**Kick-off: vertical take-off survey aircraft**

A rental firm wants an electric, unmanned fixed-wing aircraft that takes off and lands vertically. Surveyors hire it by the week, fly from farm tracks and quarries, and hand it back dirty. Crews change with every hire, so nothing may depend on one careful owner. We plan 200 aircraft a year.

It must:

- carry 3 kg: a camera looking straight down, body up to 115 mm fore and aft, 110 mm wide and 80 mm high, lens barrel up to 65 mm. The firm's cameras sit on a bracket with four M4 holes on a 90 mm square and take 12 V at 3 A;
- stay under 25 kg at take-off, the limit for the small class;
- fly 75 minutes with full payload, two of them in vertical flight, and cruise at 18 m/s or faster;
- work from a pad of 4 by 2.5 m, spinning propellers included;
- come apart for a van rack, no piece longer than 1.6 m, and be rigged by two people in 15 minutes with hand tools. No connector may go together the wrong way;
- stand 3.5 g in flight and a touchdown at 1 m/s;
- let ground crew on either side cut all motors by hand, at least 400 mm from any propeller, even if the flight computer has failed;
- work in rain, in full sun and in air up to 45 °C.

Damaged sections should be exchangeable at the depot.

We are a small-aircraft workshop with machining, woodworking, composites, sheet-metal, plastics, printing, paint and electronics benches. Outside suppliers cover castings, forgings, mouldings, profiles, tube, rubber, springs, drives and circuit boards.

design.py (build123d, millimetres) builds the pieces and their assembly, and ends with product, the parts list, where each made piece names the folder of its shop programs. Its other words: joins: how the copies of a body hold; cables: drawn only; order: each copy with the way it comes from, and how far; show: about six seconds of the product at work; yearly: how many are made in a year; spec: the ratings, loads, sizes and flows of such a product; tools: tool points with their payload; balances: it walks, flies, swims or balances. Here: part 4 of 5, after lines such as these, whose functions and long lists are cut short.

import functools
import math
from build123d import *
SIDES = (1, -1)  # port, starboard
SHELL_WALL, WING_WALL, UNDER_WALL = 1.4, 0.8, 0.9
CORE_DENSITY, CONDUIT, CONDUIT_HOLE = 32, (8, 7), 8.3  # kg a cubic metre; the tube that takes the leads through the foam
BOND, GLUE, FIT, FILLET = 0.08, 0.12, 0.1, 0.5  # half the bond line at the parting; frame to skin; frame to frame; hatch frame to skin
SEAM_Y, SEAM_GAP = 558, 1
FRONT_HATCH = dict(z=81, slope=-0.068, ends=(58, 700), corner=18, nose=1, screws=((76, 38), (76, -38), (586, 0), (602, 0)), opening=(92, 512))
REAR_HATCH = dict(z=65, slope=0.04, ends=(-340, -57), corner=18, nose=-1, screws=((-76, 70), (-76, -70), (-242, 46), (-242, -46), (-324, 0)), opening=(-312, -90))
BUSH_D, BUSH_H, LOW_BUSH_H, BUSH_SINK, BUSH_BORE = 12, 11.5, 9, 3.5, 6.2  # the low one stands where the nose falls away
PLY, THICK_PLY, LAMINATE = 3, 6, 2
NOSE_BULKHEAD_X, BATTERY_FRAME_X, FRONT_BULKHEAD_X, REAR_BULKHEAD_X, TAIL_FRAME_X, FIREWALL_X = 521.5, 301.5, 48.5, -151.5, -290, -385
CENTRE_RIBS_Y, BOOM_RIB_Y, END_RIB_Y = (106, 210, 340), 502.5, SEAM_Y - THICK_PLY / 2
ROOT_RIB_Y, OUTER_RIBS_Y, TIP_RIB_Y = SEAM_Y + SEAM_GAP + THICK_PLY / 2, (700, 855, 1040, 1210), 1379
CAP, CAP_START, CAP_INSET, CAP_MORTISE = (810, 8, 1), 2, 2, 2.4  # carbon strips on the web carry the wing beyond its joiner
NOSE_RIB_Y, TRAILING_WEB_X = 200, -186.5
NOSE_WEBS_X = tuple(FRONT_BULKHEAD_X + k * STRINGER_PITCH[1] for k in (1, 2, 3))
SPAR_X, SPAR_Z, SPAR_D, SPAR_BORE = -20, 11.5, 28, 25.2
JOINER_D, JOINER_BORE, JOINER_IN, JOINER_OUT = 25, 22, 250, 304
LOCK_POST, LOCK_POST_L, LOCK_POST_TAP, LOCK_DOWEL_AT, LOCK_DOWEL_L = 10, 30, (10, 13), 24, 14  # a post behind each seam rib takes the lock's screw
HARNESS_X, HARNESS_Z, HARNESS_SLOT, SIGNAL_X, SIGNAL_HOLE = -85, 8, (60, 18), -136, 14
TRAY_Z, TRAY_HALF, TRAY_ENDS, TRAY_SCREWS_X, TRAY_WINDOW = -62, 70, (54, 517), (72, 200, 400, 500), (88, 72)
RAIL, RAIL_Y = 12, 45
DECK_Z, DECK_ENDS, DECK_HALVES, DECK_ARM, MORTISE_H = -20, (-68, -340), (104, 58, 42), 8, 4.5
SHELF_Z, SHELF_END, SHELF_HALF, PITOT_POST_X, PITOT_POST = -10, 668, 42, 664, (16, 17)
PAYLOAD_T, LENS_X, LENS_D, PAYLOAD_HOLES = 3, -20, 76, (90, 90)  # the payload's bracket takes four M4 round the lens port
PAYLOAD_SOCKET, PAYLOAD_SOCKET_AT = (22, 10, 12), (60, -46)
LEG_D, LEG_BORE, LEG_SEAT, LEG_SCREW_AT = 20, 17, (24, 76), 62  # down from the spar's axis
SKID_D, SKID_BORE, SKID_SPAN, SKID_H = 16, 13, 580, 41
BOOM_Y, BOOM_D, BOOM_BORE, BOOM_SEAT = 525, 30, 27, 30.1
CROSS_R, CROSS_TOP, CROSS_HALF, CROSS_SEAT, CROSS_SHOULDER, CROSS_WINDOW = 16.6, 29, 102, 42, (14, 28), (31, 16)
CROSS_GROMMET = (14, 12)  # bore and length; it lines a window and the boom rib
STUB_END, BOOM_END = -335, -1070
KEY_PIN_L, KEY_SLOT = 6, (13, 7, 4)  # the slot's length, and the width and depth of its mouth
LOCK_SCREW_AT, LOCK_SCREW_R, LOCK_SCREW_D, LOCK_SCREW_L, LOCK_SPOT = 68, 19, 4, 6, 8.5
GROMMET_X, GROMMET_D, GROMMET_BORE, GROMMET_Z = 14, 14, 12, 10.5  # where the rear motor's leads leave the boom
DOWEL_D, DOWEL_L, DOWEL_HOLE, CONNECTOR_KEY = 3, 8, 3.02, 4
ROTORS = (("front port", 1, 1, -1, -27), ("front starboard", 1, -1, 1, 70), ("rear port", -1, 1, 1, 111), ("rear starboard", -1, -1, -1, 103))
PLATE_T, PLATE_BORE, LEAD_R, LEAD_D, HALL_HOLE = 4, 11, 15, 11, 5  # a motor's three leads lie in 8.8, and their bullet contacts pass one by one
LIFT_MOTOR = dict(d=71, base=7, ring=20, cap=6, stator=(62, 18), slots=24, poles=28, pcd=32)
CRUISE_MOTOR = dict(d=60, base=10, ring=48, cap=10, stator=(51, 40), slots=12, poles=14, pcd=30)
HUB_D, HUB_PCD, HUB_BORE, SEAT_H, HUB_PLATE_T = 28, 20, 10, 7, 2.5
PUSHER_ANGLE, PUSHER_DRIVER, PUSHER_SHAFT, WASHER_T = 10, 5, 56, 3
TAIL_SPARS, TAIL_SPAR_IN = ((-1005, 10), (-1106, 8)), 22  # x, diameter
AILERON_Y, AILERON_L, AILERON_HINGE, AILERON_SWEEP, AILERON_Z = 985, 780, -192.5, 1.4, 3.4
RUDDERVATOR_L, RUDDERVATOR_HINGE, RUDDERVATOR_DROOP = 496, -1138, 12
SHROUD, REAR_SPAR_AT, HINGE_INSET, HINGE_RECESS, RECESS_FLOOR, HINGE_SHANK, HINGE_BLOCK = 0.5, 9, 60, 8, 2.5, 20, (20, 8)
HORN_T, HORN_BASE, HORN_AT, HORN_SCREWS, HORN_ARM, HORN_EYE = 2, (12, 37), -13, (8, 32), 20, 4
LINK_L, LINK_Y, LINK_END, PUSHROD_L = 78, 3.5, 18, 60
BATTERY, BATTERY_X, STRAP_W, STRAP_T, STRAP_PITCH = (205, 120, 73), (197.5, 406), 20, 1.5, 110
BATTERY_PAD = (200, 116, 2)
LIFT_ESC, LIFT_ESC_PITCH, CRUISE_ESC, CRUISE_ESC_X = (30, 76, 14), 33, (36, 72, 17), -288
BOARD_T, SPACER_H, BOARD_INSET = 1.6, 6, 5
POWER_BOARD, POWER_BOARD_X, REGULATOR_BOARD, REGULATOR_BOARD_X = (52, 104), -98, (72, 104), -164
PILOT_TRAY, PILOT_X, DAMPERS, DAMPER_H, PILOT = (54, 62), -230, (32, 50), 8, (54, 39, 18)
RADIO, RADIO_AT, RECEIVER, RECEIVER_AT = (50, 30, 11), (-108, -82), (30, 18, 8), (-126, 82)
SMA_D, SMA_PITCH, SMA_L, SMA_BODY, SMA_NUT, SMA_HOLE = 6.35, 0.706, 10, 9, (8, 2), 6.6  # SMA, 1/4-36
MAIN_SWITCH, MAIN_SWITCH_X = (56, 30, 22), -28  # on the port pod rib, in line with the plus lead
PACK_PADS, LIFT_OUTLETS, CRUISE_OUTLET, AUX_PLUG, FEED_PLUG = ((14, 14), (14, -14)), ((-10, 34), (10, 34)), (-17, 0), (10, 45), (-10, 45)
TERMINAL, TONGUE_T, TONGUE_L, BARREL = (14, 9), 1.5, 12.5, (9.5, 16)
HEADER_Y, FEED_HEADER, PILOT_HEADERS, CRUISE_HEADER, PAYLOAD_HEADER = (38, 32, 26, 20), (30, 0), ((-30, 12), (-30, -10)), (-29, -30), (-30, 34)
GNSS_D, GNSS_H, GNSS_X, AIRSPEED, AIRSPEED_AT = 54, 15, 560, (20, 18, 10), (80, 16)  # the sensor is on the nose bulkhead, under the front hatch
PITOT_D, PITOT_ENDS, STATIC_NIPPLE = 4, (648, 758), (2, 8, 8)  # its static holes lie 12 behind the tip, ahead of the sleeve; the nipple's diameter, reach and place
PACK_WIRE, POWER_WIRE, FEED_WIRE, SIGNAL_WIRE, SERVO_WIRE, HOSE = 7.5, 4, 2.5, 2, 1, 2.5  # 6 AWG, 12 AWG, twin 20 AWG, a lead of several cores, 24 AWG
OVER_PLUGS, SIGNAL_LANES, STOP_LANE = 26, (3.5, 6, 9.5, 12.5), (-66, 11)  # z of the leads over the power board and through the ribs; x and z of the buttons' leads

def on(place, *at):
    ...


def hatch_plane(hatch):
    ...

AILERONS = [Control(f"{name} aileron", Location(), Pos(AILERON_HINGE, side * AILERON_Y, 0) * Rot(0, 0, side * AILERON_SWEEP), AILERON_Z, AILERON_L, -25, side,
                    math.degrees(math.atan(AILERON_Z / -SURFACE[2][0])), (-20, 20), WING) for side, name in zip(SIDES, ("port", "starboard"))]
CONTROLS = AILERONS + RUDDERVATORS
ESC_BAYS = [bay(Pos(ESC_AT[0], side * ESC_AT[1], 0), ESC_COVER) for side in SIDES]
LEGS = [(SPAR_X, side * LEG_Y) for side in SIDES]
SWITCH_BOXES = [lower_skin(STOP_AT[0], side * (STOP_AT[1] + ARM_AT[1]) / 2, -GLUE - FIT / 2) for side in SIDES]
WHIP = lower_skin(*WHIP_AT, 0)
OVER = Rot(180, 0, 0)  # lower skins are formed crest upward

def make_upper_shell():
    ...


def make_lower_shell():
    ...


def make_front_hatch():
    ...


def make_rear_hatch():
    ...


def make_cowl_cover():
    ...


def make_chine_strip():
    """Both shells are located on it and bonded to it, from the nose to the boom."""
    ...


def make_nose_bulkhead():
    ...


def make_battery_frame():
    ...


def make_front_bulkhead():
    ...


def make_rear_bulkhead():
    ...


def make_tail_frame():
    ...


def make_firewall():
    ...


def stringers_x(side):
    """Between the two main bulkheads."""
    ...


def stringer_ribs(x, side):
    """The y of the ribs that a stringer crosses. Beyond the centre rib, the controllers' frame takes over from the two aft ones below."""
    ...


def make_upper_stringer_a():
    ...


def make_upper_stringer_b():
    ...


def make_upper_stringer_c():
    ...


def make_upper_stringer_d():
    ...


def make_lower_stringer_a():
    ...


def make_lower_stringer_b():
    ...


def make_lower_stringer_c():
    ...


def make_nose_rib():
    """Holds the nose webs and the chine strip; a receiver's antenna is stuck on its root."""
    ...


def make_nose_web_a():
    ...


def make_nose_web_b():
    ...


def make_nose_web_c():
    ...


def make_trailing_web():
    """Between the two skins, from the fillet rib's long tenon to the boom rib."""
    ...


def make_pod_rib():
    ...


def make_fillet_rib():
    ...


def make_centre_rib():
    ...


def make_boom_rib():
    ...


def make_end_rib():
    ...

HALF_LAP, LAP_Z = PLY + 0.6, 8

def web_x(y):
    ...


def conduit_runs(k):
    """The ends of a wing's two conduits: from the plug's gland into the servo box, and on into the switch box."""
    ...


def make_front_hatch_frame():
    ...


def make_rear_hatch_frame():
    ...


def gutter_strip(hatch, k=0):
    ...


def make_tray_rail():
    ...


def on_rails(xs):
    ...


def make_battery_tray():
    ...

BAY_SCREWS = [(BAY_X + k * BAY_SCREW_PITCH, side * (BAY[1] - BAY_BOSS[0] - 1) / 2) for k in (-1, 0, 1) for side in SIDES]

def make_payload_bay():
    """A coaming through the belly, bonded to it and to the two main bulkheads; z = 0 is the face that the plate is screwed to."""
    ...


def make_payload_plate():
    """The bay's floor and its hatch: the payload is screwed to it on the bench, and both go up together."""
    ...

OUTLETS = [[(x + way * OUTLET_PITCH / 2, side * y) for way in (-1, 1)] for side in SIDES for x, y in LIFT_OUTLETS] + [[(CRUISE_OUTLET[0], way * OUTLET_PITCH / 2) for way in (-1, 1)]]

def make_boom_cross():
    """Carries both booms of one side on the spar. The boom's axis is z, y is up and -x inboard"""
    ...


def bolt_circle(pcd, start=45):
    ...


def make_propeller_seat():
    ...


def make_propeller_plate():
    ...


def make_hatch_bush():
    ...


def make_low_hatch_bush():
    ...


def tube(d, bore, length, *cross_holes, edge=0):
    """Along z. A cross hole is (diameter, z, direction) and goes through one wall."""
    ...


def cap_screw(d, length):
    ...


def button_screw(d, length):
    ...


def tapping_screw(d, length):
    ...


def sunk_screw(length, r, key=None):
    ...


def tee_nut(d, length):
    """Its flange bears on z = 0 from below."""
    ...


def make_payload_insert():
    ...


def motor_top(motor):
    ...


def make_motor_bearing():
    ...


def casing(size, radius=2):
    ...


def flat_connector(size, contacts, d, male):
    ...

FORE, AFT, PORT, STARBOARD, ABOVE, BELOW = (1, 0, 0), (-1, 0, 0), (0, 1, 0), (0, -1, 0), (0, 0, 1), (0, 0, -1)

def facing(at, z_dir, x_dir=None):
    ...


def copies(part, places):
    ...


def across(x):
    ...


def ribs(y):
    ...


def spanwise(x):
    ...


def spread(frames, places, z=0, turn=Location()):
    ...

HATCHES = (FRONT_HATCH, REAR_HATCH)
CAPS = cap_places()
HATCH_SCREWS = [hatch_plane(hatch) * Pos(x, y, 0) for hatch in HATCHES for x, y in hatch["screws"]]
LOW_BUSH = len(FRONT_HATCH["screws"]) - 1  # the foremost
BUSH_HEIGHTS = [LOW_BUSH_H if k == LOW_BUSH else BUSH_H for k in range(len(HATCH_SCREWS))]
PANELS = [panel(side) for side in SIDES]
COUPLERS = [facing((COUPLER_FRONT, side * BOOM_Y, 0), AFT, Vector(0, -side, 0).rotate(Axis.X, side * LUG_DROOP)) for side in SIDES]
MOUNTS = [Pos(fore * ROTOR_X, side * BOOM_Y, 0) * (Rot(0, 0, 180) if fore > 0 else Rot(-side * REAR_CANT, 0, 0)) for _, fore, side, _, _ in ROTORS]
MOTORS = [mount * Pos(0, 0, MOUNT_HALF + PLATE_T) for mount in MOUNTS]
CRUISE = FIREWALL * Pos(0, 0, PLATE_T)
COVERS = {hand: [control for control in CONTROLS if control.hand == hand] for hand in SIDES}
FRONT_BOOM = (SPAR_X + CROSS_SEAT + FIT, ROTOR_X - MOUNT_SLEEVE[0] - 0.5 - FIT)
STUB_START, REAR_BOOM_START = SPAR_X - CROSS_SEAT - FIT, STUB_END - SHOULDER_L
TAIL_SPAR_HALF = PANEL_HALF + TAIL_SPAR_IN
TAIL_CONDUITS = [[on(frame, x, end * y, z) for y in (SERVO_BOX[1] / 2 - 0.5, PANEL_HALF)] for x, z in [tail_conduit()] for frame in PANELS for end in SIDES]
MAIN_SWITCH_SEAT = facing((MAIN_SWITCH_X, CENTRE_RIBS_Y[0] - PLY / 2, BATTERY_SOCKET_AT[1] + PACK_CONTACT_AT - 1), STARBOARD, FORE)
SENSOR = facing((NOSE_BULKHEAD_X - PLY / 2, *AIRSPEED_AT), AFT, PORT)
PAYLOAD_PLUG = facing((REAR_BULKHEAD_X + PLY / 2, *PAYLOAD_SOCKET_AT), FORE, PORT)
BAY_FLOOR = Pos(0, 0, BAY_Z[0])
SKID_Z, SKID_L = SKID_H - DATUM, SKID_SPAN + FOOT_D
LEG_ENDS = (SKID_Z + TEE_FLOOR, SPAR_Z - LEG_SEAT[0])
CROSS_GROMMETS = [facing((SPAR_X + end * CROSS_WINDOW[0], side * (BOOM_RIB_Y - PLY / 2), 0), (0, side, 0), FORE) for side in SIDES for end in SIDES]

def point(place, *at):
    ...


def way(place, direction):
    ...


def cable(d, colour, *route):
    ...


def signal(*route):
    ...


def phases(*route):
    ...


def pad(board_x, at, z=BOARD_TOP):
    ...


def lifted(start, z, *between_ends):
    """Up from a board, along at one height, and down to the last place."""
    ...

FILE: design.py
def pod_leads():
    pilot, controller = DECK_Z + DAMPER_H + LAMINATE + PILOT[2], DECK_Z + CRUISE_ESC[2]
    motor, hall = (on(CRUISE, to * LEAD_R, 0, 0) for to in SIDES)
    sockets, outlets = CRUISE_ESC_X + 8, CRUISE_ESC_X - 10  # on the controller's top, under the cowl cover
    leads = [cable(POWER_WIRE, colour, *lifted(pad(POWER_BOARD_X, at), OVER_PLUGS, (REGULATOR_BOARD_X, at[1] - 28), (sockets, at[1] - 28, controller)))
             for colour, at in zip(("black", "red"), OUTLETS[-1])]
    leads += [signal(*lifted(pad(REGULATOR_BOARD_X, at), 20, (PILOT_X + 20, at[1], pilot))) for at in PILOT_HEADERS]
    leads += [signal(*lifted((-122, at[1], DECK_Z + size[2]), 33, (REAR_BULKHEAD_X + 8, side * 48), (PILOT_X, side * 15, pilot)))
              for side, at, size in ((1, RECEIVER_AT, RECEIVER), (-1, RADIO_AT, RADIO))]
    sensor = on(SENSOR, 0, 0, AIRSPEED[2])
    nose = [[*lifted((GNSS_X, 0, SHELF_Z + GNSS_H), 25, (NOSE_BULKHEAD_X, 36, 25))[:-1], (490, 69, 27)], [sensor, sensor - Vector(20, 0, 0), (440, 73, 29)]]
    leads += [signal(*start, (100, 71 - 2 * k, 42), (FRONT_BULKHEAD_X, 54 - 2 * k, 42), (-40, -3 * k, 42), (PILOT_X - 14, -3 * k, 42), (PILOT_X - 14, -3 * k, pilot)) for k, start in zip(SIDES, nose)]
    (_, reach, at), end = STATIC_NIPPLE, PITOT_ENDS[0]
    for k, start in zip(SIDES, ([(end + at, reach, 0), (end + at, reach + 12, 0), (end - 20, 30, 8)], [(end, 0, 0), (end - 22, 0, 0)])):
        port = on(SENSOR, -AIRSPEED[0] / 2, 0, AIRSPEED[2] / 2 + 1) + Vector(0, 0, 3 * k)
        leads.append(cable(HOSE, "white", *start, (GNSS_X + 25, 44, port.Z), (port.X, 44, port.Z), port))
    kill, feed, sense = on(MAIN_SWITCH_SEAT, -MAIN_SWITCH[0] / 2, -11, 19), on(MAIN_SWITCH_SEAT, -18, -9, MAIN_SWITCH[2]), on(MAIN_SWITCH_SEAT, -8, 7, MAIN_SWITCH[2])
    receiver, aux = Vector(RECEIVER_AT[0] + RECEIVER[0] / 2, kill.Y, DECK_Z + RECEIVER[2] / 2), pad(POWER_BOARD_X, AUX_PLUG)
    power, data = (on(PAYLOAD_PLUG, 5 * k, 0, -PAYLOAD_SOCKET[2]) for k in SIDES)
    header = pad(REGULATOR_BOARD_X, PAYLOAD_HEADER)
    return leads + [
        *phases((outlets, 0, controller), (outlets, 0, 18), (outlets - 30, 0, 18), (motor.X + 28, 0, motor.Z), motor),
        signal(*lifted((outlets, 16, controller), hall.Z, (hall.X + 40, 16), (hall.X + 16, 0, hall.Z))[:-1], hall),
        signal(*lifted(pad(REGULATOR_BOARD_X, CRUISE_HEADER), 8, (PILOT_X - 25, CRUISE_HEADER[1]), (sockets + 4, -12, controller))),
        cable(FEED_WIRE, "red", feed, (feed.X, aux[1], feed.Z), (aux[0] + 16, aux[1], feed.Z), (aux[0] + 16, aux[1], 4), (*aux[:2], 4), aux),
        cable(FEED_WIRE, "red", *lifted(pad(POWER_BOARD_X, FEED_PLUG), 4, (SIGNAL_X + 9, FEED_PLUG[1]), pad(REGULATOR_BOARD_X, FEED_HEADER))),
        signal(sense, (sense.X, 7, sense.Z), (PILOT_X + 10, 7, sense.Z), (PILOT_X + 10, 7, pilot)),
        signal(receiver, (STOP_LANE[0] - 8, kill.Y, receiver.Z), (STOP_LANE[0] - 8, kill.Y, kill.Z), kill),
        cable(FEED_WIRE, "red", *lifted(header, 4, (header[0], power.Y, power.Z)), power),
        signal((PILOT_X, PILOT[1] / 2, 0), (PILOT_X, power.Y, 0), (PILOT_X, power.Y, -36), (header[0], data.Y, data.Z), data)]


# ================================================================ Order of assembly
def batch(name, index=0, count=1):
    """The copies of a piece that belong to the index-th of its users."""
    return [f"{name}-{index * count + k + 1}" for k in range(count)]


def each(name, count):
    return batch(name, 0, count)


def put(names, direction=None, travel=40):
    names = [names] if isinstance(names, str) else names
    return {"put": names, "from": list(direction), "travel": travel} if direction else {"put": names}


def through_hatch(name, lift, x, y=0):
    """It comes down through a hatch, moves under the hatch's frame and is set down."""
    return {"put": [name], "path": [[0, 0, lift], [x, y, 0], [0, 0, 130]]}


def group(name, *steps):
    return {"group": name, "steps": list(steps)}


def sideways(name, travel, inward=False):
    return [put(f"{name}-{k + 1}", (0, -side if inward else side, 0), travel) for k, side in enumerate(SIDES)]


SIDE_NAMES = ("Port", "Starboard")
HAND_NAMES = {1: "Right", -1: "Left"}
OUTER_RIBS = ("Wing rib a", "Wing rib b", "Wing rib c", "Wing rib d", "Tip rib")
CENTRE_RIBS = [*each("Pod rib", 2), *each("Fillet rib", 2), *each("Centre rib", 2)]
STRINGERS = {side: [f"{name} stringer {letter}" for letter in "abcd"[:len(stringers_x(side))]] for side, name in zip(SIDES, ("Upper", "Lower"))}
NOSE_WEBS = ("Nose web a", "Nose web b", "Nose web c")
HATCH_COPIES = {"Front hatch": (1, 2, 3, 4), "Rear hatch": (5, 6, 7, 8), "Cowl cover": (9,)}  # which bushes and screws are whose
HATCH_BUSHES = [*each("Hatch bush", 8)[:LOW_BUSH], "Low hatch bush-1", *each("Hatch bush", 8)[LOW_BUSH:]]
CROSS_DOWELS, MOUNT_DOWELS, COUPLER_DOWELS, SADDLE_DOWELS, TEE_DOWELS, SOCKET_DOWELS = each("Tube dowel", 4), *(batch("Tube dowel", k, 2) for k in range(2, 7))
FRAME_NUTS = (each("Hatch nut", 9)[:4], each("Hatch nut", 9)[4:])
GUTTERS = (["Front gutter strip-1"], ["Rear gutter strip-1", "Cowl gutter strip-1"])
MOTOR_FIXED, MOTOR_MOVING = ("base", "stator"), ("ring", "bell", "clip")


def motor_parts(kind, k):
    fixed = [f"{kind} motor {part}-{k + 1}" for part in MOTOR_FIXED] + batch(f"{kind} motor bearing", k, 2)
    return fixed, [f"{kind} motor {part}-{k + 1}" for part in MOTOR_MOVING]


def hub_parts(k):
    """Seat, propeller and plate of a lift rotor."""
    hand = ROTORS[k][3]
    n = [row[3] for row in ROTORS[:k + 1]].count(hand)
    colour, sense = ("Dark", "Anticlockwise") if hand > 0 else ("Red", "Clockwise")
    return [f"{colour} propeller seat-{n}", f"{sense} propeller-{n}", f"{colour} propeller plate-{n}"]


def control_parts(k):
    """Surface, horn and servo cover of a control."""
    control = CONTROLS[k]
    n = COVERS[control.hand].index(control) + 1
    return [f"{control.name.capitalize()}-1", f"{HAND_NAMES[control.hand]} horn-{n}", f"{HAND_NAMES[control.hand]} servo cover-{n}"]


def control_steps(k):
    control, (strip, horn_name, cover) = CONTROLS[k], control_parts(k)
    name, down, side = control.name, way(control.cover, BELOW), way(control.link_ends[0], ABOVE)
    sockets, balls = batch("Link socket", k, 2), batch("Link ball", k, 2)
    return [
        group(name, put(strip), put(horn_name, way(control.horn, BELOW)), put(batch("Horn screw", k, 2), way(control.horn, ABOVE)),
              put(batch("Horn nut", k, 2), way(control.horn, BELOW)),
              *(put(list(pair), way(control.surface, FORE)) for pair in zip(batch("Hinge tongue", k, 3), batch("Hinge fork", k, 3)))),
        put(f"@{name}", way(control.hinge, AFT), 70),
        group(f"{name} servo", put(cover), put([f"Servo-{k + 1}", f"Servo arm-{k + 1}"], way(control.cover, ABOVE)), put(batch("Servo screw", k, 2), way(control.case, STARBOARD))),
        put(f"@{name} servo", down), put(batch("Servo cover screw", k, 4), down),
        group(f"{name} link", put(f"Pushrod-{k + 1}"), *(put(lock, way(end, AFT)) for lock, end in zip(batch("Pushrod nut", k, 2), control.link_ends)),
              *(put([s, b], way(end, AFT)) for s, b, end in zip(sockets, balls, control.link_ends))),
        put(f"@{name} link", side, 20), put(batch("Link screw", k, 2), side, 20)]


def hinge_spar_steps(spar, k):
    name = f"{CONTROLS[k].name} spar"
    return group(name, put(spar), put(batch("Hinge block", k, 3), FORE)), put(f"@{name}", AFT)


def slid_on(name, along, travel, lift=ABOVE):
    """It is lowered into the frame and slid home."""
    return {"put": [name], "path": [[round(v * travel, 3) for v in Vector(along).normalized()], [round(v * 60, 3) for v in lift]]}


def wing_steps(k):
    """The plug's leads are drawn through the conduits as these go in, and their ends wait in the boxes until the foam has set."""
    side, name, n = SIDES[k], SIDE_NAMES[k], k + 1
    out, back = (0, side, 0), (0, -side, 0)
    first, second = (end - start for start, end in conduit_runs(k))
    down = way(AILERONS[k].cover, BELOW)
    return group(
        f"{name} wing", put(f"Root rib-{n}"), put(f"Wing joiner-{n}", back, 320), put(f"Joiner cap-{n}", out), put([f"Locating pin-{n}", f"Wing plug-{n}"], back),
        put(f"Lock post-{2 * n}", out), put(f"Post dowel-{2 * n}", out, 20),
        put(f"Wing rib a-{n}", out, 200), put(f"Wing rib b-{n}", out), slid_on(f"Wing conduit-{n}", first, 310), slid_on(f"Servo box-{n}", first, 10),
        put(f"Wing web-{n}", ABOVE, 60), put([f"{rib}-{n}" for rib in OUTER_RIBS[2:4]], BELOW, 60), slid_on(f"Switch conduit-{n}", second, 50), slid_on(f"Switch box-{n}", second, 10),
        *(put(cap, way(place, FORE), CAP[0] + 90) for cap, place in zip(batch("Spar cap", k, 2), CAPS[2 * k:])), put(f"Tip rib-{n}", BELOW, 60),
        *hinge_spar_steps(f"Aileron spar-{n}", k), group(f"{name} lower skin", put(f"{name} lower skin-1"), put(f"Servo frame-{n}", ABOVE)),
        put(f"@{name} lower skin", down, 60), put(f"{name} upper skin-1", ABOVE, 60), {"put": [f"{name} wing core-1"], "in_place": "poured"},
        put([f"Arming switch-{n}", f"Stop button-{n}"], way(SWITCH_BOXES[k], BELOW)), *control_steps(k))


def tail_panel_steps(k):
    frame, name, n = PANELS[k], f"{SIDE_NAMES[k]} tail panel", k + 1
    up, down, along, tail_ribs = way(frame, ABOVE), way(frame, BELOW), way(frame, PORT), batch("Tail rib", k, 4)
    conduits = batch("Tail conduit", k, 2)
    return group(
        name, put(f"Tail front spar-{n}"), *(put(rib, along, 560) for rib in tail_ribs), put(f"Tail rear spar-{n}", along, 560),
        put(conduits[0], along, 240), slid_on(f"Servo box-{n + 2}", way(frame, STARBOARD), 10, up), put(conduits[1], way(frame, STARBOARD), 240), *hinge_spar_steps(f"Ruddervator spar-{n}", k + 2),
        group(f"{name} skin", put(f"Inner tail skin-{n}"), put(f"Servo frame-{n + 2}", up)), put(f"@{name} skin", down), put(f"Outer tail skin-{n}", up),
        {"put": [f"Tail core-{n}"], "in_place": "poured"}, *control_steps(k + 2))


def lift_drive_steps(k):
    name, up, down = f"{ROTORS[k][0]} drive", way(MOUNTS[k], ABOVE), way(MOUNTS[k], BELOW)
    clamps = [put(batch("Clamp saddle", k - 2, 2), up), put(SADDLE_DOWELS[k - 2], ABOVE), put(batch("Clamp strap", k - 2, 2), down)] if k > 1 else []
    return [*clamps, group(name, put(sum(motor_parts("Lift", k), [])), put(f"Motor plate-{k + 1}", down), put(batch("Lift motor screw", k, 4), down)),
            put(f"@{name}", up), put(batch("Mount screw", k, 4), down)]


def rear_boom_steps(k):
    """The leads are drawn through and made off at the plugs before these are bonded in."""
    n = k + 1
    return group(f"{SIDE_NAMES[k]} rear boom", put(f"Rear boom-{n}"), put(f"Phase connector-{n + 2}", FORE, 300), put(f"Boom grommet-{n}", ABOVE), *lift_drive_steps(k + 2),
                 put(f"Boom plug-{n}", FORE), put(f"{SIDE_NAMES[k]} coupler-1", FORE, 80), put(COUPLER_DOWELS[k], BELOW), put(f"Key pin-{n}", (0, SIDES[k], 0)),
                 put(f"Boom end plug-{n}", AFT), put(f"Tail connector-{n}", AFT))


def end_rib_steps(k):
    side, name, n = SIDES[k], f"{SIDE_NAMES[k]} end rib", k + 1
    out, back = (0, side, 0), (0, -side, 0)
    return group(name, put(f"End rib-{n}"), put([f"Wing socket-{n}", f"Pin bush-{n}"], out), put(f"Lock post-{2 * n - 1}", back), put(f"Post dowel-{2 * n - 1}", back)), put(f"@{name}", out, 30)


def undercarriage_steps(k):
    side, name, n = SIDES[k], f"{SIDE_NAMES[k]} skid", k + 1
    return [group(name, put(f"Skid-{n}"), put(f"Skid tee-{n}", FORE, 340), put(f"Foot-{2 * n - 1}", FORE), put(f"Foot-{2 * n}", AFT), put(f"Leg-{n}", ABOVE, 50), put(TEE_DOWELS[k], AFT)),
            put(f"@{name}", BELOW, 70), put(f"Leg screw-{n}", (0, side, 0)), put(f"Leg nut-{n}", (0, -side, 0), 15)]


def assembly_order():
    hatch_up = [way(hatch_plane(hatch), ABOVE) for hatch in HATCHES]
    # The harness and the pitot hoses are laid in the open frame, before the upper shell goes on
    steps = [
        group("centre frame", put("Front bulkhead-1"), put(CENTRE_RIBS, AFT), put("Rear bulkhead-1", AFT, 50), put(each("Trailing web", 2), AFT), put(each("Nose rib", 2), FORE),
              *(step for web in NOSE_WEBS for step in sideways(web, 20)), *sideways("Boom rib", 20), *sideways("Leg socket", 40, inward=True),
              *(put(pin, (0, side, 0), 20) for pin, side in zip(SOCKET_DOWELS, SIDES)), put("Centre spar-1", PORT, 1100),
              *(put([copy for name in STRINGERS[side] for copy in each(name, 2)], (0, 0, side)) for side in SIDES), *sideways("Receiver antenna", 20, inward=True),
              *sideways("Boom cross", 70), *(put(batch("Cross grommet", k, 2), (0, -side, 0), 20) for k, side in enumerate(SIDES)), *end_rib_steps(0), *end_rib_steps(1), put(each("Tray rail", 2), FORE, 60),
              put("Battery frame-1", FORE, 240), put("Nose bulkhead-1", FORE), put("Nose shelf-1", FORE), put(each("Chine strip", 2), FORE, 80), put("Battery tray-1", ABOVE, 170),
              put(each("Tray screw", 8), ABOVE), put(each("Battery pad", 2), ABOVE), put(each("Pack socket", 2) + ["Payload socket-1"], FORE), put("Airspeed sensor-1", AFT, 20),
              group("deck", put("Equipment deck-1"), put(each("Deck nut", 12), BELOW), put(each("Damper", 4), ABOVE)),
              put("@deck", ABOVE, 110), put("Tail frame-1", BELOW, 90), put("Main switch-1", STARBOARD, 20), put("Pitot post-1", ABOVE), put("Pitot tube-1", AFT, 105),
              group("firewall", put("Firewall-1"), put(each("Firewall nut", 4), FORE)), put("@firewall", AFT),
              put(each("Front boom", 2), FORE, 80), put([f"{name} boom stub-1" for name in SIDE_NAMES], AFT, 80), put(CROSS_DOWELS, ABOVE), put(each("Boom socket", 2), AFT),
              put(batch("Fairing bush", 0, 2), FORE, 460), put(batch("Fairing bush", 1, 2), AFT, 110)),
        put("Lower shell-1"), put(each("Controller frame", 2), ABOVE), put("Antenna socket-1", way(WHIP, ABOVE)), put("Antenna nut-1", way(WHIP, BELOW)), put("@centre frame", ABOVE, 220),
        group("payload bay", put("Payload bay-1"), put(each("Payload insert", 6), BELOW)), put("@payload bay", BELOW, 70)]
    for k, name in enumerate(("Front hatch frame", "Rear hatch frame")):
        steps += [group(name, put(f"{name}-1"), put(FRAME_NUTS[k], [-v for v in hatch_up[k]])), put(f"@{name}", ABOVE)]
    steps += [put("Upper shell-1", ABOVE, 100), put("Pitot sleeve-1", FORE, 100), put(sum(GUTTERS, []), ABOVE), *undercarriage_steps(0), *undercarriage_steps(1),
              put(each("Phase connector", 2), FORE), put(each("Front motor mount", 2), FORE, 70), put(MOUNT_DOWELS, BELOW), *lift_drive_steps(0), *lift_drive_steps(1),
              group("cruise drive", put(sum(motor_parts("Cruise", 0), [])), put("Cross mount-1", FORE), put(each("Cruise motor screw", 4), FORE)),
              put("@cruise drive", AFT, 60), put(each("Firewall screw", 4), AFT, 90)]
    for k, bay_frame in enumerate(ESC_BAYS):
        name, down = f"{SIDE_NAMES[k]} controllers", way(bay_frame, BELOW)
        plugs = [put(batch(plug, k, 2), (0, end * SIDES[k], 0), 15) for plug, end in zip(("Supply plug", "Phase plug"), SIDES)]
        steps += [group(name, put(f"Controller cover-{k + 1}"), put(batch("Lift controller", k, 2), ABOVE), *plugs), put(f"@{name}", down), put(batch("Controller cover screw", k, 4), down)]
    steps += [through_hatch("Satellite receiver-1", 10, -130), through_hatch("Cruise controller-1", 14, 95),
              through_hatch("Telemetry radio-1", 15, -12, 45), through_hatch("Receiver-1", 15, 0, -45), put(each("Spacer", 8), ABOVE, 110),
              group("power board", put("Power board-1"), put(each("Main terminal", 2), ABOVE)), put("@power board", ABOVE, 110), put("Regulator board-1", ABOVE, 110),
              put(each("Board screw", 8), ABOVE, 110), put(each("Cable lug", 2), ABOVE, 110), put(each("Terminal screw", 2), ABOVE, 110),
              group("autopilot", put("Autopilot tray-1"), put("Autopilot-1", ABOVE)), through_hatch("@autopilot", 15, 50), put(each("Damper screw", 4), ABOVE),
              put("Payload plate-1", BELOW), put(each("Payload screw", 6), BELOW), put("Telemetry antenna-1", way(WHIP, BELOW), 20)]
    for k, side in enumerate(SIDES):
        name = SIDE_NAMES[k]
        steps += [rear_boom_steps(k), put(f"@{name} rear boom", AFT, 100), put(batch("Lug screw", k, 2), way(COUPLERS[k], (0, -side, 0))), put(f"Lock screw-{k + 1}", (0, -side, 0))]
    steps += [group("tail", put("Tail apex-1"),
                    *(step for k, side in enumerate(SIDES) for out in [way(PANELS[k], (0, side, 0))]
                      for step in (tail_panel_steps(k), put(f"@{SIDE_NAMES[k]} tail panel", out), put(f"{SIDE_NAMES[k]} tail sleeve-1", out)))),
              put("@tail", AFT, 170), put(each("Tail screw", 2), BELOW)]
    for k, side in enumerate(SIDES):
        steps += [wing_steps(k), put(f"@{SIDE_NAMES[k]} wing", (0, side, 0), 280)]
    steps += [put(each("Wing lock", 2), ABOVE), put(each("Wing lock screw", 4), ABOVE),
              {"put": ["Battery-2"], "path": [[-150, 0, 0], [0, 0, 180]]}, through_hatch("Battery-1", 90, 10),
              {"put": each("Battery strap", 4), "in_place": "threaded"},  # they stay in the tray's slots and are closed over the packs
              {"put": each("Pack plug", 2), "path": [[50, 0, 0], [0, 0, 150]]}]
    for (name, numbers), up in zip(HATCH_COPIES.items(), (*hatch_up, hatch_up[1])):
        steps += [group(name, put(f"{name}-1"), put([HATCH_BUSHES[n - 1] for n in numbers], up)), put(f"@{name}", up), put([f"Hatch screw-{n}" for n in numbers], up)]
    for k, mount in enumerate(MOUNTS):
        steps += [put(part, way(mount, ABOVE)) for part in (*hub_parts(k), batch("Propeller screw", k, 4))]
    return steps + [put(part, AFT, 70) for part in ("Pusher propeller-1", "Pusher washer-1", "Pusher nut-1")]


# ================================================================ Joins, bodies and joints
def joins():
    found = []

    def join(first, others, how="glue"):
        found.extend([first, other, how] for other in ([others] if isinstance(others, str) else others))

    frames = ["Nose bulkhead-1", "Battery frame-1", "Front bulkhead-1", "Rear bulkhead-1", "Tail frame-1", "Firewall-1", *CENTRE_RIBS[2:], *each("Boom rib", 2), *each("End rib", 2)]
    # Laser-cut edges stand square: a fillet of thickened epoxy fills the wedge between them and a sloping skin
    for side, shell in zip(SIDES, ("Upper shell-1", "Lower shell-1")):
        join(shell, frames + each("Fairing bush", 4) + each("Chine strip", 2))
        join(shell, [copy for name in (*STRINGERS[side], *NOSE_WEBS, "Nose rib", "Trailing web") for copy in each(name, 2)])
    join("Upper shell-1", "Lower shell-1")
    join("Lower shell-1", each("Pod rib", 2) + each("Controller frame", 2))
    join("Payload bay-1", ["Lower shell-1", "Front bulkhead-1", "Rear bulkhead-1"])
    join("Payload bay-1", each("Payload insert", 6), "press")  # set in hot
    join("Front bulkhead-1", [*CENTRE_RIBS, *each("Boom rib", 2), *each("Tray rail", 2), *each("Pack socket", 2), "Front hatch frame-1"])
    join("Rear bulkhead-1", [*CENTRE_RIBS, *each("Boom rib", 2), "Payload socket-1", "Equipment deck-1", "Rear hatch frame-1"])
    join("Battery frame-1", [*each("Tray rail", 2), *each("Chine strip", 2), "Front hatch frame-1"])
    join("Nose bulkhead-1", [*each("Tray rail", 2), *each("Chine strip", 2), "Nose shelf-1", "Front hatch frame-1"])
    join("Tail frame-1", ["Equipment deck-1", "Rear hatch frame-1"])
    # Aluminium that is bonded to carbon is anodised, and glass beads in the epoxy keep the two apart
    join("Centre spar-1", [*CENTRE_RIBS, *each("Boom rib", 2), *each("Boom cross", 2), *each("End rib", 2), *each("Leg socket", 2)])
    join("Equipment deck-1", [*each("Pod rib", 2), "Firewall-1"])
    join("Nose shelf-1", "Pitot post-1")
    # Tee nuts hold by their flange and by prongs, which are not drawn
    join("Equipment deck-1", each("Deck nut", 12), "press")
    join("Firewall-1", each("Firewall nut", 4), "press")
    # These units sit on double-sided foam tape, and are peeled off to change them
    join("Equipment deck-1", ["Cruise controller-1", "Telemetry radio-1", "Receiver-1"])
    join("Nose shelf-1", "Satellite receiver-1")
    join("Nose bulkhead-1", "Airspeed sensor-1")
    join("Pod rib-1", "Main switch-1")
    join("Autopilot tray-1", "Autopilot-1")
    join("Battery tray-1", each("Battery pad", 2))
    join("Power board-1", each("Main terminal", 2), "solder")
    join("Pitot tube-1", ["Pitot sleeve-1", "Pitot post-1"])
    for name, numbers in HATCH_COPIES.items():
        join(f"{name}-1", [HATCH_BUSHES[n - 1] for n in numbers])
    for frame, nuts, strips in zip(("Front hatch frame-1", "Rear hatch frame-1"), FRAME_NUTS, GUTTERS):
        join(frame, nuts, "press")
        join(frame, strips)
    for n in range(1, 5):
        join(f"Battery strap-{n}", [f"Battery-{(n + 1) // 2}", *each("Tray rail", 2)], "tie")  # drawn tight and closed by hook and loop
        join(f"Lift controller-{n}", [f"Supply plug-{n}", f"Phase plug-{n}"], "press")  # held by their noses and their sprung contacts
        join(f"Servo box-{n}", f"Servo frame-{n}")
        join(f"Lock post-{n}", [f"Post dowel-{n}", f"{'End' if n % 2 else 'Root'} rib-{(n + 1) // 2}"])
    for k, name in enumerate(SIDE_NAMES):
        n = k + 1
        join(f"Front boom-{n}", [f"Boom cross-{n}", f"Fairing bush-{n}", f"Front motor mount-{n}"])
        join(f"{name} boom stub-1", [f"Boom cross-{n}", f"Fairing bush-{n + 2}", f"Boom socket-{n}"])
        join(f"Rear boom-{n}", [f"{name} coupler-1", f"Boom plug-{n}", f"Boom end plug-{n}"])
        join(f"Rear boom-{n}", [*batch("Clamp saddle", k, 2), f"Boom grommet-{n}"])
        join(f"Boom cross-{n}", CROSS_DOWELS[k::2])
        join(f"Boom rib-{n}", batch("Cross grommet", k, 2))
        for side in SIDES:
            for stringer_name, x in zip(STRINGERS[side], stringers_x(side)):
                join(f"{stringer_name}-{n}", [f"{rib} rib-{n}" for rib, _ in zip(("Fillet", "Centre", "Boom"), stringer_ribs(x, side))])
        join(f"Nose rib-{n}", ["Front bulkhead-1", f"Chine strip-{n}", f"Receiver antenna-{n}", *(f"{web}-{n}" for web in NOSE_WEBS)])
        join(f"Boom rib-{n}", [f"Nose web a-{n}", f"Trailing web-{n}"])
        join(f"Fillet rib-{n}", f"Trailing web-{n}")
        join(f"{name} coupler-1", f"Key pin-{n}")
        for fitting, pins in ((f"Front motor mount-{n}", MOUNT_DOWELS), (f"{name} coupler-1", COUPLER_DOWELS), (f"Clamp saddle-{2 * n}", SADDLE_DOWELS)):
            join(fitting, pins[k])
        join(f"Leg socket-{n}", [f"Fillet rib-{n}", SOCKET_DOWELS[k]])
        join(f"Skid tee-{n}", [f"Leg-{n}", f"Skid-{n}", TEE_DOWELS[k]])
        join(f"Skid-{n}", batch("Foot", k, 2))
        join(f"{name} coupler-1", f"{name} boom stub-1", "clamp")
        join(f"Boom end plug-{n}", f"Tail connector-{n}")
        join(f"Pack socket-{n}", f"Pack plug-{n}", "snap")
        join(f"End rib-{n}", [f"Wing socket-{n}", f"Pin bush-{n}"])
        join(f"Controller cover-{n}", batch("Lift controller", k, 2))  # on heat-conducting tape
        wing_ribs = [f"{rib}-{n}" for rib in ("Root rib", *OUTER_RIBS)]
        for half in ("upper", "lower"):
            join(f"{name} {half} skin-1", [*wing_ribs, f"Wing web-{n}", f"Aileron spar-{n}", f"{name} wing core-1"])
        join(f"{name} upper skin-1", f"{name} lower skin-1")
        join(f"{name} lower skin-1", [f"Servo frame-{n}", f"Switch box-{n}", f"Arming switch-{n}", f"Stop button-{n}"])  # the buttons are set in sealant
        join(f"Wing conduit-{n}", [f"Wing plug-{n}", *wing_ribs[1:3], f"Servo box-{n}"])
        join(f"Switch conduit-{n}", [f"Servo box-{n}", wing_ribs[3], f"Switch box-{n}"])
        join(f"Wing web-{n}", wing_ribs + batch("Spar cap", k, 2))
        join(f"Aileron spar-{n}", wing_ribs + batch("Hinge fork", k, 3) + batch("Hinge block", k, 3))
        join(f"Wing joiner-{n}", [*wing_ribs[:3], f"Joiner cap-{n}"])
        join(f"Root rib-{n}", [f"Locating pin-{n}", f"Wing plug-{n}"])
        tail_ribs = batch("Tail rib", k, 4)
        for half in ("Outer", "Inner"):
            join(f"{half} tail skin-{n}", [*tail_ribs, f"Ruddervator spar-{n}", f"Tail core-{n}"])
        join(f"Inner tail skin-{n}", [f"Outer tail skin-{n}", f"Servo frame-{n + 2}"])
        join(f"Ruddervator spar-{n}", tail_ribs + batch("Hinge fork", k + 2, 3) + batch("Hinge block", k + 2, 3))
        for lead_tube, passed in zip(batch("Tail conduit", k, 2), (tail_ribs[2:], tail_ribs[:2])):
            join(lead_tube, [*passed, f"Servo box-{n + 2}"])
        for spar in ("front", "rear"):
            join(f"Tail {spar} spar-{n}", [*tail_ribs, "Tail apex-1", f"{name} tail sleeve-1"])
        for fitting, rib in zip(("Tail apex-1", f"{name} tail sleeve-1"), tail_ribs[::3][::SIDES[k]]):
            join(fitting, rib)
    for k in range(len(CONTROLS)):
        join(control_parts(k)[0], batch("Hinge tongue", k, 3))
        for hinge_block, fork in zip(batch("Hinge block", k, 3), batch("Hinge fork", k, 3)):
            join(hinge_block, fork)
    return found


def mechanism():
    bodies, joints, loops, drives = {"frame": []}, [], [], []

    def hinge(name, base, body, place, axis, **more):
        joints.append({"name": name, "type": "hinge", "on": base, "moves": body, "at": point(place), "axis": way(place, axis), **more})

    for k, (name, _, _, hand, _) in enumerate(ROTORS):
        rotor = f"{name} rotor"
        bodies[rotor] = motor_parts("Lift", k)[1] + hub_parts(k) + batch("Propeller screw", k, 4)
        hinge(rotor, "frame", rotor, MOTORS[k], (0, 0, hand))
        drives.append({"joint": rotor, "by": [f"Lift motor stator-{k + 1}", f"Lift motor ring-{k + 1}"], "rated": 1.8, "peak": 2.8, "speed": 6500 * 6})
    bodies["pusher"] = motor_parts("Cruise", 0)[1] + ["Pusher propeller-1", "Pusher washer-1", "Pusher nut-1"]
    hinge("pusher", "frame", "pusher", CRUISE, BELOW)
    drives.append({"joint": "pusher", "by": ["Cruise motor stator-1", "Cruise motor ring-1"], "rated": 1.6, "peak": 2.8, "speed": 6800 * 6})
    for k, control in enumerate(CONTROLS):
        name, (strip, horn_name, _), balls, screws = control.name, control_parts(k), batch("Link ball", k, 2), batch("Link screw", k, 2)
        axis = (0, control.hand, 0)  # positive raises the trailing edge
        bodies[name] = [strip, horn_name, *batch("Horn screw", k, 2), *batch("Horn nut", k, 2), *batch("Hinge tongue", k, 3), balls[0], screws[0]]
        bodies[f"{name} arm"] = [f"Servo arm-{k + 1}", balls[1], screws[1]]
        bodies[f"{name} link"] = [f"Pushrod-{k + 1}", *batch("Pushrod nut", k, 2), *batch("Link socket", k, 2)]
        hinge(f"{name} servo", "frame", f"{name} arm", control.arm, axis, range=list(control.limits))
        hinge(f"{name} link", f"{name} arm", f"{name} link", control.pins[1] * Pos(0, LINK_Y, 0), axis)
        hinge(name, "frame", name, control.hinge, PORT)
        loops.append({"between": [f"{name} link", name], "at": point(control.link_ends[0]), "axis": way(control.hinge, PORT)})
        drives.append({"joint": f"{name} servo", "by": [f"Servo-{k + 1}", f"Servo arm-{k + 1}"], "rated": 0.5, "peak": 1.1, "speed": 400})
    return {"bodies": bodies, "joints": joints, "loops": loops, "drives": drives}


def flight_loads():
    """Full thrust on each motor; the payload, a pack and an outer wing at 3.5 g; full elevator at 25 m/s; a landing at 1 m/s."""
    thrust = [{"on": f"Motor plate-{k + 1}", "newtons": 100, "way": way(motor, ABOVE), "at": point(motor)} for k, motor in enumerate(MOTORS)]
    lift_y = OUTER_RIBS_Y[2]
    return thrust + [{"on": "Cross mount-1", "newtons": 92, "way": list(FORE), "at": point(CRUISE)},
                     {"on": "Payload plate-1", "newtons": 103, "way": list(BELOW)}, {"on": "Battery-2", "newtons": 132, "way": list(BELOW)},
                     {"on": "Wing rib c-1", "newtons": 220, "way": list(ABOVE), "at": point(Pos(web_x(lift_y), lift_y, LAP_Z))},
                     {"on": "Tail front spar-1", "newtons": 35, "way": way(PANELS[0], BELOW), "at": point(PANELS[0], TAIL_SPARS[0][0], 0, 0)},
                     {"on": "Leg socket-1", "newtons": 460, "way": list(BELOW), "at": point(Pos(*LEGS[0], SPAR_Z))}]

def flight_show():
    def controls(roll, pitch, yaw):
        angles = (roll, -roll, RUDDERVATOR_DROOP + pitch + yaw, RUDDERVATOR_DROOP + pitch - yaw)
        return {f"{control.name} servo": angle for control, angle in zip(CONTROLS, angles)}

    def rotors(turns):
        return {f"{row[0]} rotor": 360 * turns for row in ROTORS}

    return [{"move": controls(18, 22, 0), "seconds": 0.7}, {"move": controls(-18, -22, 0), "seconds": 0.8},
            {"move": {**controls(0, 0, 0), **rotors(3)}, "seconds": 1.5, "steady": True},
            {"move": {**controls(0, 10, 0), **rotors(6), "pusher": 1080}, "seconds": 1.5, "steady": True},
            {"move": {**controls(14, 0, 16), **rotors(7), "pusher": 1800}, "seconds": 0.8, "steady": True},
            {"move": {**controls(0, -RUDDERVATOR_DROOP, 0), "pusher": 2520}, "seconds": 0.8, "steady": True}]


# ================================================================ Parts list
BLUE = "#0f5ab4 paint"


def made(material, finish, *names, folder=None):
    return {name: {"folder": folder or name.lower().replace(" ", "_"), "material": material, "finish": finish} for name in names}


def bought(name, finish, material, grams, *threads):
    return {"bought": name, "finish": finish, "material": material, "grams": round(grams, 1), **({"threads": list(threads)} if threads else {})}


def thread(d, start, end, male=False):
    return {"male": male, "d": d, "pitch": {2: 0.4, 3: 0.5, 4: 0.7, 6: 1, 8: 1.25, SMA_D: SMA_PITCH}[d], "from": list(start), "to": list(end)}


def tapped(d, places, z0, z1):
    return [thread(d, (x, y, z0), (x, y, z1)) for x, y in places]


def carbon(d, bore, length):
    return bought(f"carbon tube {d:g} x {bore:g}, cut to {length:.0f}", "#17181a plastic", "carbon fibre", 1.55e-3 * math.pi / 4 * (d * d - bore * bore) * length)


def abs_tube(ends):
    length = math.dist(*ends)
    return bought(f"ABS tube {CONDUIT[0]} x {CONDUIT[1]}, cut to {length:.0f}", "white plastic", "ABS", 1.05e-3 * math.pi / 4 * (CONDUIT[0] ** 2 - CONDUIT[1] ** 2) * length)


def motor_pieces(kind, name, motor, grams, bell_threads):
    return {f"{kind} motor base": bought(name, "aluminium", "aluminium", grams[0], *tapped(4, bolt_circle(motor["pcd"]), 0, motor["base"] - 0.5)),
            f"{kind} motor stator": bought(name, "copper", "steel and copper", grams[1]),
            f"{kind} motor bearing": bought(name, "steel", "steel", 7),
            f"{kind} motor ring": bought(name, "black paint", "steel", grams[2]),
            f"{kind} motor bell": bought(name, "aluminium", "aluminium and steel", grams[3], *bell_threads),
            f"{kind} motor clip": bought(name, "blackened steel", "steel", 0.6)}


def parts_list():
    lift_top, shaft_end = motor_top(LIFT_MOTOR), motor_top(CRUISE_MOTOR) + PUSHER_SHAFT
    foam = f"two-part casting resin for rigid polyurethane foam, {CORE_DENSITY} kg/m3"
    sma = "right-angle SMA bulkhead socket on an RG316 lead with its plug"
    servo, link, hinge = "wing servo 10 mm, 7.4 V 1.5 A, steel gears, with keyed socket", "ball link M3 with 2 mm ball", "pin hinge 3 mm"
    # Machine screws in tapped metal take threadlocker; those of the wing locks, tail, payload plate and hatches, which are opened at each use, have a locking patch
    screws = {"Lift motor screw": "ISO7380 M4x10", "Cruise motor screw": "ISO7380 M4x10", "Firewall screw": "ISO7380 M4x10", "Mount screw": "ISO4762 M3x30",
              "Propeller screw": "ISO4762 M3x22", "Hatch screw": "ISO4762 M3x12", "Board screw": "ISO4762 M3x12", "Lug screw": "ISO4762 M4x14", "Link screw": "ISO4762 M2x8",
              "Wing lock screw": "ISO7380 M4x10", "Payload screw": "ISO7380 M4x10", "Payload insert": "INSERT M4x6", "Terminal screw": "ISO7380 M6x10",
              "Leg screw": "ISO4762 M4x30", "Leg nut": "ISO10511 M4", "Tube dowel": f"ISO2338 {DOWEL_D}x{DOWEL_L}", "Post dowel": f"ISO2338 {DOWEL_D}x{LOCK_DOWEL_L}",
              "Key pin": f"ISO2338 {DOWEL_D}x{KEY_PIN_L}",
              "Damper screw": "ISO7380 M3x6", "Horn screw": "ISO10642 M3x16", "Tray screw": "WOOD 3x10",
              "Servo screw": "TAPPING 2.2x6.5", "Servo cover screw": "TAPPING 2.9x9.5", "Controller cover screw": "TAPPING 2.9x9.5", "Pushrod": "ROD M3x60",
              "Pusher nut": "ISO7040 M8", "Horn nut": "ISO10511 M3", "Pushrod nut": "ISO4035 M3", "Locating pin": "ISO2338 8x24"}
    return {
        **made("ASA", BLUE, "Upper shell", "Lower shell", "Front hatch", "Rear hatch", "Cowl cover", "Port upper skin", "Port lower skin", "Starboard upper skin", "Starboard lower skin",
               "Outer tail skin", "Inner tail skin", "Port tail sleeve", "Starboard tail sleeve", "Tail apex", "Right servo cover", "Left servo cover"),
        **made("ASA", "black plastic", "Payload bay", "Servo frame", "Controller frame", "Servo box", "Switch box"),
        **made("plywood", "plywood", "Nose bulkhead", "Battery frame", "Front bulkhead", "Rear bulkhead", "Tail frame", "Firewall", "Pod rib", "Fillet rib", "Centre rib", "Boom rib",
               "End rib", "Root rib", *OUTER_RIBS, "Wing web", "Aileron spar", "Tail rib", "Ruddervator spar", "Front hatch frame", "Rear hatch frame", "Equipment deck", "Nose shelf",
               "Pitot post", "Hinge block", "Chine strip", *STRINGERS[1], *STRINGERS[-1], "Nose rib", *NOSE_WEBS, "Trailing web", "Joiner cap"),
        **made("spruce", "spruce", "Tray rail"),
        **made("spruce", BLUE, "Port aileron", "Starboard aileron", "Port ruddervator", "Starboard ruddervator"),
        **made("plywood", "plywood", "Payload plate"),
        **made("phenolic laminate", "black plastic", "Battery tray", "Autopilot tray"),
        **made("FR4", "green plastic", "Power board", "Regulator board"),
        **made("aluminium 5052-H32", "aluminium", "Right horn", "Left horn"),
        **made("aluminium 5052-H32", BLUE, "Controller cover"),
        **made("aluminium 6061-T6", "aluminium", "Cross mount", "Pusher washer", "Pin bush"),
        **made("aluminium 6061-T6", "black anodised", "Port coupler", "Starboard coupler", "Front motor mount", "Clamp saddle", "Clamp strap", "Motor plate", "Wing lock", "Fairing bush",
               "Boom cross", "Boom end plug", "Leg socket", "Lock post"),
        **made("aluminium 6061-T6", BLUE, "Pitot sleeve", "Hatch bush", "Low hatch bush"),
        **{f"{colour} propeller {part}": {"folder": f"propeller_{part}", "material": "aluminium 6061-T6", "finish": finish}
           for colour, finish in (("Red", "red anodised"), ("Dark", "black anodised")) for part in ("seat", "plate")},
        **{name: {"bought": size} for name, size in screws.items()},
        **motor_pieces("Lift", "brushless outrunner motor 6218, 170 rpm/V, 48 V, 32 A and 50 A peak", LIFT_MOTOR, (45, 198, 73, 43), tapped(3, bolt_circle(HUB_PCD), lift_top, lift_top - 5.5)),
        **motor_pieces("Cruise", "brushless outrunner motor 5140, 200 rpm/V, 48 V 60 A peak, with Hall sensor", CRUISE_MOTOR, (45, 265, 115, 60), [thread(8, (0, 0, shaft_end), (0, 0, shaft_end - 36), True)]),
        "Clockwise propeller": bought("carbon propeller 22 x 7.2, clockwise", "#4a4a52 plastic", "carbon fibre", 52),
        "Anticlockwise propeller": bought("carbon propeller 22 x 7.2, anticlockwise", "#4a4a52 plastic", "carbon fibre", 52),
        "Pusher propeller": bought("carbon pusher propeller 20 x 10", "#26262a plastic", "carbon fibre", 75),
        "Centre spar": carbon(SPAR_D, SPAR_BORE, 2 * SEAM_Y), "Wing joiner": carbon(JOINER_D, JOINER_BORE, JOINER_IN + JOINER_OUT),
        "Front boom": carbon(BOOM_D, BOOM_BORE, FRONT_BOOM[1] - FRONT_BOOM[0]), **{f"{name} boom stub": carbon(BOOM_D, BOOM_BORE, STUB_START - STUB_END) for name in SIDE_NAMES},
        "Rear boom": carbon(BOOM_D, BOOM_BORE, REAR_BOOM_START - BOOM_END), "Leg": carbon(LEG_D, LEG_BORE, LEG_ENDS[1] - LEG_ENDS[0]),
        "Skid": bought(f"pultruded glass-fibre tube {SKID_D} x {SKID_BORE}, cut to {SKID_L}", "#17181a plastic", "glass fibre", 1.9e-3 * math.pi / 4 * (SKID_D ** 2 - SKID_BORE ** 2) * SKID_L),
        "Skid tee": bought(f"landing-gear tee for {LEG_D} and {SKID_D} mm tubes", "black anodised", "aluminium", 34),
        **{name: bought(foam, "#e8dca0 plastic", "rigid polyurethane", grams) for name, grams in (("Port wing core", 201), ("Starboard wing core", 201), ("Tail core", 35))},
        **{f"Tail {name} spar": carbon(d, d - 2, 2 * TAIL_SPAR_HALF) for name, (_, d) in zip(("front", "rear"), TAIL_SPARS)},
        "Spar cap": bought(f"pultruded carbon strip {CAP[1]} x {CAP[2]}, cut to {CAP[0]}", "#17181a plastic", "carbon fibre", 1.55e-3 * math.prod(CAP)),
        "Wing conduit": abs_tube(conduit_runs(0)[0]), "Switch conduit": abs_tube(conduit_runs(0)[1]), "Tail conduit": abs_tube(TAIL_CONDUITS[0]),
        "Boom grommet": bought(f"rubber cable bush {GROMMET_BORE} x {GROMMET_D}", "black rubber", "rubber", 0.2),
        "Cross grommet": bought(f"rubber cable bush {CROSS_GROMMET[0]} x {CROSS_WINDOW[1]} x {CROSS_GROMMET[1]}", "black rubber", "rubber", 0.6),
        "Foot": bought(f"rubber skid foot for {SKID_D} mm tube", "black rubber", "rubber", 16),
        **{f"{name} gutter strip": bought("self-adhesive closed-cell foam strip 3.5 x 2.5", "black foam", "foam", grams) for name, grams in (("Front", 1.5), ("Rear", 0.9), ("Cowl", 0.3))},
        "Tail screw": bought("shoulder screw 6 x 8, M4 x 6, with locking patch", "stainless steel", "stainless steel", 3.6, thread(4, (0, 0, 0), (0, 0, -6), True)),
        "Lock screw": bought("knurled thumb screw M4 x 6 with locking patch", "red anodised", "aluminium", 3, thread(LOCK_SCREW_D, (0, 0, 0), (0, 0, -LOCK_SCREW_L), True)),
        **{name: bought(f"tee nut M{d}", "zinc steel", "steel", d - 2, thread(d, (0, 0, -1), (0, 0, length)))
           for name, d, length in (("Hatch nut", 3, PLY - 0.2), ("Deck nut", 3, PLY - 0.2), ("Firewall nut", 4, THICK_PLY - 0.2))},
        "Spacer": bought("nylon spacer 3.2 x 6 x 6", "white plastic", "PA6", 0.2),
        "Damper": bought("soft silicone-gel bobbin 8 x 8, 1.5 N/mm, M3 stud and insert", "black rubber", "silicone", 1.2,
                         thread(3, (0, 0, 0), (0, 0, -4), True), thread(3, (0, 0, DAMPER_H), (0, 0, 3))),
        "Servo": bought(servo, "black plastic", "aluminium", 26),
        "Servo arm": bought(servo, "aluminium", "aluminium", 3, thread(2, (0, HORN_T / 2, -HORN_ARM), (0, -HORN_T / 2, -HORN_ARM))),
        "Link socket": bought(link, "black plastic", "PA6", 0.5, thread(3, (LINK_END, 0, 0), (7, 0, 0))), "Link ball": bought(link, "brass", "brass", 0.4),
        "Hinge fork": bought(hinge, "white plastic", "PA6", 0.2), "Hinge tongue": bought(hinge, "white plastic", "PA6", 0.2),
        "Battery": bought("lithium-ion pack 6S 22.2 V 32 Ah 10 C with 250 A fuse, protection board and thermistor", "dark grey plastic", "lithium cells", 3850),
        "Battery pad": bought("self-adhesive foam pad 200 x 116 x 2", "black foam", "foam", 6),
        "Battery strap": bought("hook-and-loop strap 20 mm", "black fabric", "fabric", 9),
        "Pack socket": bought("keyed battery connector, flanged aircraft half, shrouded 10 mm pins, 180 A, 400 A peak", "black plastic", "PA6", 46),
        "Pack plug": bought("keyed battery connector, pack half, sunk 10 mm contacts and thumb latch, 180 A, 400 A peak", "black plastic", "PA6", 43),
        "Main switch": bought("solid-state main switch 60 V 200 A, 400 A peak, with precharge, current sensor, supervised two-channel stop inputs, arming and kill inputs and unswitched 5 A outlet",
                              "black anodised", "aluminium", 70),
        "Main terminal": bought("solder-in screw terminal M6, 300 A", "brass", "brass", 13, thread(6, (0, 0, TERMINAL[1]), (0, 0, -BOARD_T - 1))),
        "Cable lug": bought("crimp lug M6 for 6 AWG, right-angled", "copper", "copper", 7),
        "Phase connector": bought("three pairs of sleeved 4 mm bullet contacts, 70 A", "black plastic", "PA6", 6),
        "Payload socket": bought("keyed socket, 12 V 3 A, trigger and data", "black plastic", "PA6", 3),
        "Wing socket": bought("sealed keyed socket, 9 poles, 5 A", "black plastic", "PA6", 3.5), "Wing plug": bought("sealed keyed plug with shroud and gland, 9 poles, 5 A", "black plastic", "PA6", 3.5),
        "Boom socket": bought("round keyed socket, 3 x 60 A and 3 signals", "black plastic", "PA6", 12), "Boom plug": bought("round keyed plug, 3 x 60 A and 3 signals", "black plastic", "PA6", 12),
        "Tail connector": bought("round keyed socket with its plug, 3 poles, 5 A", "black plastic", "PA6", 3),
        "Lift controller": bought("brushless controller 12S 50 V 60 A with keyed sockets", "black anodised", "aluminium", 65),
        "Supply plug": bought("keyed plug, 2 x 60 A and 2 signals", "yellow plastic", "PA6", 5), "Phase plug": bought("keyed plug, 3 x 60 A", "yellow plastic", "PA6", 5),
        "Cruise controller": bought("brushless controller 12S 50 V 100 A with keyed sockets and propeller parking", "black anodised", "aluminium", 90),
        "Autopilot": bought("VTOL autopilot 5 V with inertial sensors and barometer", "orange plastic", "ABS", 60),
        "Telemetry radio": bought("telemetry radio 900 MHz 5 V 1 W with SMA socket", "grey plastic", "aluminium", 30),
        "Antenna socket": bought(sma, "brass", "brass", 4.5, thread(SMA_D, (0, 0, 0), (0, 0, -SMA_L), True)),
        "Antenna nut": bought("nut 1/4-36 for an SMA bulkhead socket", "brass", "brass", 0.4, thread(SMA_D, (0, 0, 0), (0, 0, SMA_NUT[1]))),
        "Telemetry antenna": bought("flexible half-wave whip antenna 900 MHz with SMA plug", "black rubber", "TPE", 16, thread(SMA_D, (0, 0, 0), (0, 0, SHELL_WALL + SMA_NUT[1] - SMA_L))),
        "Receiver": bought("radio control receiver 2.4 GHz 5 V with two antenna sockets", "black plastic", "ABS", 8),
        "Receiver antenna": bought("self-adhesive dipole antenna 2.4 GHz with coaxial lead and plug", "black plastic", "PET", 0.5),
        "Stop button": bought("sealed emergency-stop mushroom 16 mm, 60 V, latching, twist to release, two normally closed contacts with end-of-line resistors", "red plastic", "PA6", 12),
        "Arming switch": bought("sealed push button 12 mm with sunk actuator, 60 V, normally open", "green plastic", "ABS", 5),
        "Satellite receiver": bought("GNSS receiver with compass 5 V", "black plastic", "ABS", 35),
        "Airspeed sensor": bought("differential pressure sensor 5 V", "black plastic", "ABS", 5),
        "Pitot tube": bought("pitot-static tube 4 mm", "aluminium", "aluminium", 3)}


if __name__ == "__main__":
    HERE = [Location()]
    front_rim, rear_rim = (hatch_plane(hatch) for hatch in HATCHES)
    lift_bearing, pan_screw, motor_screw = make_motor_bearing(), tapping_screw(2.9, 9.5), button_screw(4, 10)
    hub_seat, hub_plate = make_propeller_seat(), make_propeller_plate()
    spar_at = on(Pos(0, 0, -AILERON_Z) * AILERONS[0].hinge, REAR_SPAR_AT, 0, 0)
    hinge_way = way(AILERONS[0].hinge, PORT)
    servo_bays = [control.cover for control in CONTROLS]
    key_notch = CONNECTOR_KEY + FIT
    assembly = Compound(children=[
        *copies(make_upper_shell(), HERE),  # Upper shell
        *copies(make_lower_shell(), [OVER]),  # Lower shell
        *copies(make_front_hatch(), [front_rim]),  # Front hatch
        *copies(make_rear_hatch(), [rear_rim]),  # Rear hatch
        *copies(make_cowl_cover(), [rear_rim]),  # Cowl cover
        *copies(make_front_hatch_frame(), [front_rim * Pos(0, 0, -PLY / 2)]),  # Front hatch frame
        *copies(make_rear_hatch_frame(), [rear_rim * Pos(0, 0, -PLY / 2)]),  # Rear hatch frame
        *copies(gutter_strip(FRONT_HATCH), [front_rim]),  # Front gutter strip
        *copies(gutter_strip(REAR_HATCH), [rear_rim]),  # Rear gutter strip
        *copies(gutter_strip(REAR_HATCH, 1), [rear_rim]),  # Cowl gutter strip
        *copies(make_hatch_bush(), HATCH_SCREWS[:LOW_BUSH] + HATCH_SCREWS[LOW_BUSH + 1:]),  # Hatch bush
        *copies(make_low_hatch_bush(), [HATCH_SCREWS[LOW_BUSH]]),  # Low hatch bush
        *copies(cap_screw(3, 12), [place * Pos(0, 0, tall - BUSH_SINK) for place, tall in zip(HATCH_SCREWS, BUSH_HEIGHTS)]),  # Hatch screw
        *copies(tee_nut(3, PLY - 0.2), [place * Pos(0, 0, -PLY) for place in HATCH_SCREWS]),  # Hatch nut
        *copies(make_nose_bulkhead(), [across(NOSE_BULKHEAD_X)]),  # Nose bulkhead
        *copies(make_battery_frame(), [across(BATTERY_FRAME_X)]),  # Battery frame
        *copies(make_front_bulkhead(), [across(FRONT_BULKHEAD_X)]),  # Front bulkhead
        *copies(make_rear_bulkhead(), [across(REAR_BULKHEAD_X)]),  # Rear bulkhead
        *copies(make_tail_frame(), [across(TAIL_FRAME_X)]),  # Tail frame
        *copies(make_firewall(), [across(FIREWALL_X)]),  # Firewall
        *copies(make_pod_rib(), ribs(CENTRE_RIBS_Y[0])),  # Pod rib
        *copies(make_fillet_rib(), ribs(CENTRE_RIBS_Y[1])),  # Fillet rib
        *copies(make_centre_rib(), ribs(CENTRE_RIBS_Y[2])),  # Centre rib
        *copies(make_boom_rib(), ribs(BOOM_RIB_Y)),  # Boom rib
        *copies(make_end_rib(), ribs(END_RIB_Y)),  # End rib
        *copies(make_upper_stringer_a(), spanwise(stringers_x(1)[0])),  # Upper stringer a
        *copies(make_upper_stringer_b(), spanwise(stringers_x(1)[1])),  # Upper stringer b
        *copies(make_upper_stringer_c(), spanwise(stringers_x(1)[2])),  # Upper stringer c
        *copies(make_upper_stringer_d(), spanwise(stringers_x(1)[3])),  # Upper stringer d
        *copies(make_lower_stringer_a(), spanwise(stringers_x(-1)[0])),  # Lower stringer a
        *copies(make_lower_stringer_b(), spanwise(stringers_x(-1)[1])),  # Lower stringer b
        *copies(make_lower_stringer_c(), spanwise(stringers_x(-1)[2])),  # Lower stringer c
        *copies(make_nose_rib(), ribs(NOSE_RIB_Y)),  # Nose rib
        *copies(make_nose_web_a(), spanwise(NOSE_WEBS_X[0])),  # Nose web a
        *copies(make_nose_web_b(), spanwise(NOSE_WEBS_X[1])),  # Nose web b
        *copies(make_nose_web_c(), spanwise(NOSE_WEBS_X[2])),  # Nose web c
        *copies(make_trailing_web(), spanwise(TRAILING_WEB_X)),  # Trailing web
        *copies(make_chine_strip(), [Location(), OVER]),  # Chine strip
        *copies(tube(SPAR_D, SPAR_BORE, 2 * SEAM_Y), [facing((SPAR_X, -SEAM_Y, SPAR_Z), PORT, FORE)]),  # Centre spar
        *copies(make_boom_cross(), [facing((SPAR_X, side * BOOM_Y, 0), (side, 0, 0), (0, side, 0)) for side in SIDES]),  # Boom cross
        *copies(tube(CROSS_WINDOW[1] - FIT, *CROSS_GROMMET), CROSS_GROMMETS),  # Cross grommet
        *copies(make_tray_rail(), [Pos(0, side * RAIL_Y, TRAY_Z - LAMINATE - RAIL / 2) for side in SIDES]),  # Tray rail
        *copies(make_battery_tray(), [Pos(0, 0, TRAY_Z)]),  # Battery tray
        *copies(sunk_screw(10, 3), spread(HERE, on_rails(TRAY_SCREWS_X), TRAY_Z - 0.05)),  # Tray screw
        *copies(make_payload_bay(), [BAY_FLOOR]),  # Payload bay
        *copies(make_payload_insert(), spread([BAY_FLOOR], BAY_SCREWS, 0, OVER)),  # Payload insert
        *copies(make_payload_plate(), [BAY_FLOOR]),  # Payload plate
        *copies(motor_screw, spread([BAY_FLOOR], BAY_SCREWS, -PAYLOAD_T, OVER)),  # Payload screw
        *copies(flat_connector(PAYLOAD_SOCKET, [(x, 0) for x in (-7.5, -4.5, -1.5, 1.5, 4.5, 7.5)], 1.5, False), [PAYLOAD_PLUG]),  # Payload socket
        *copies(casing(BATTERY_PAD, 1), [Pos(x, 0, TRAY_Z) for x in BATTERY_X]),  # Battery pad
        *copies(casing(BATTERY, 1), [Pos(x, 0, TRAY_Z + BATTERY_PAD[2]) for x in BATTERY_X]),  # Battery
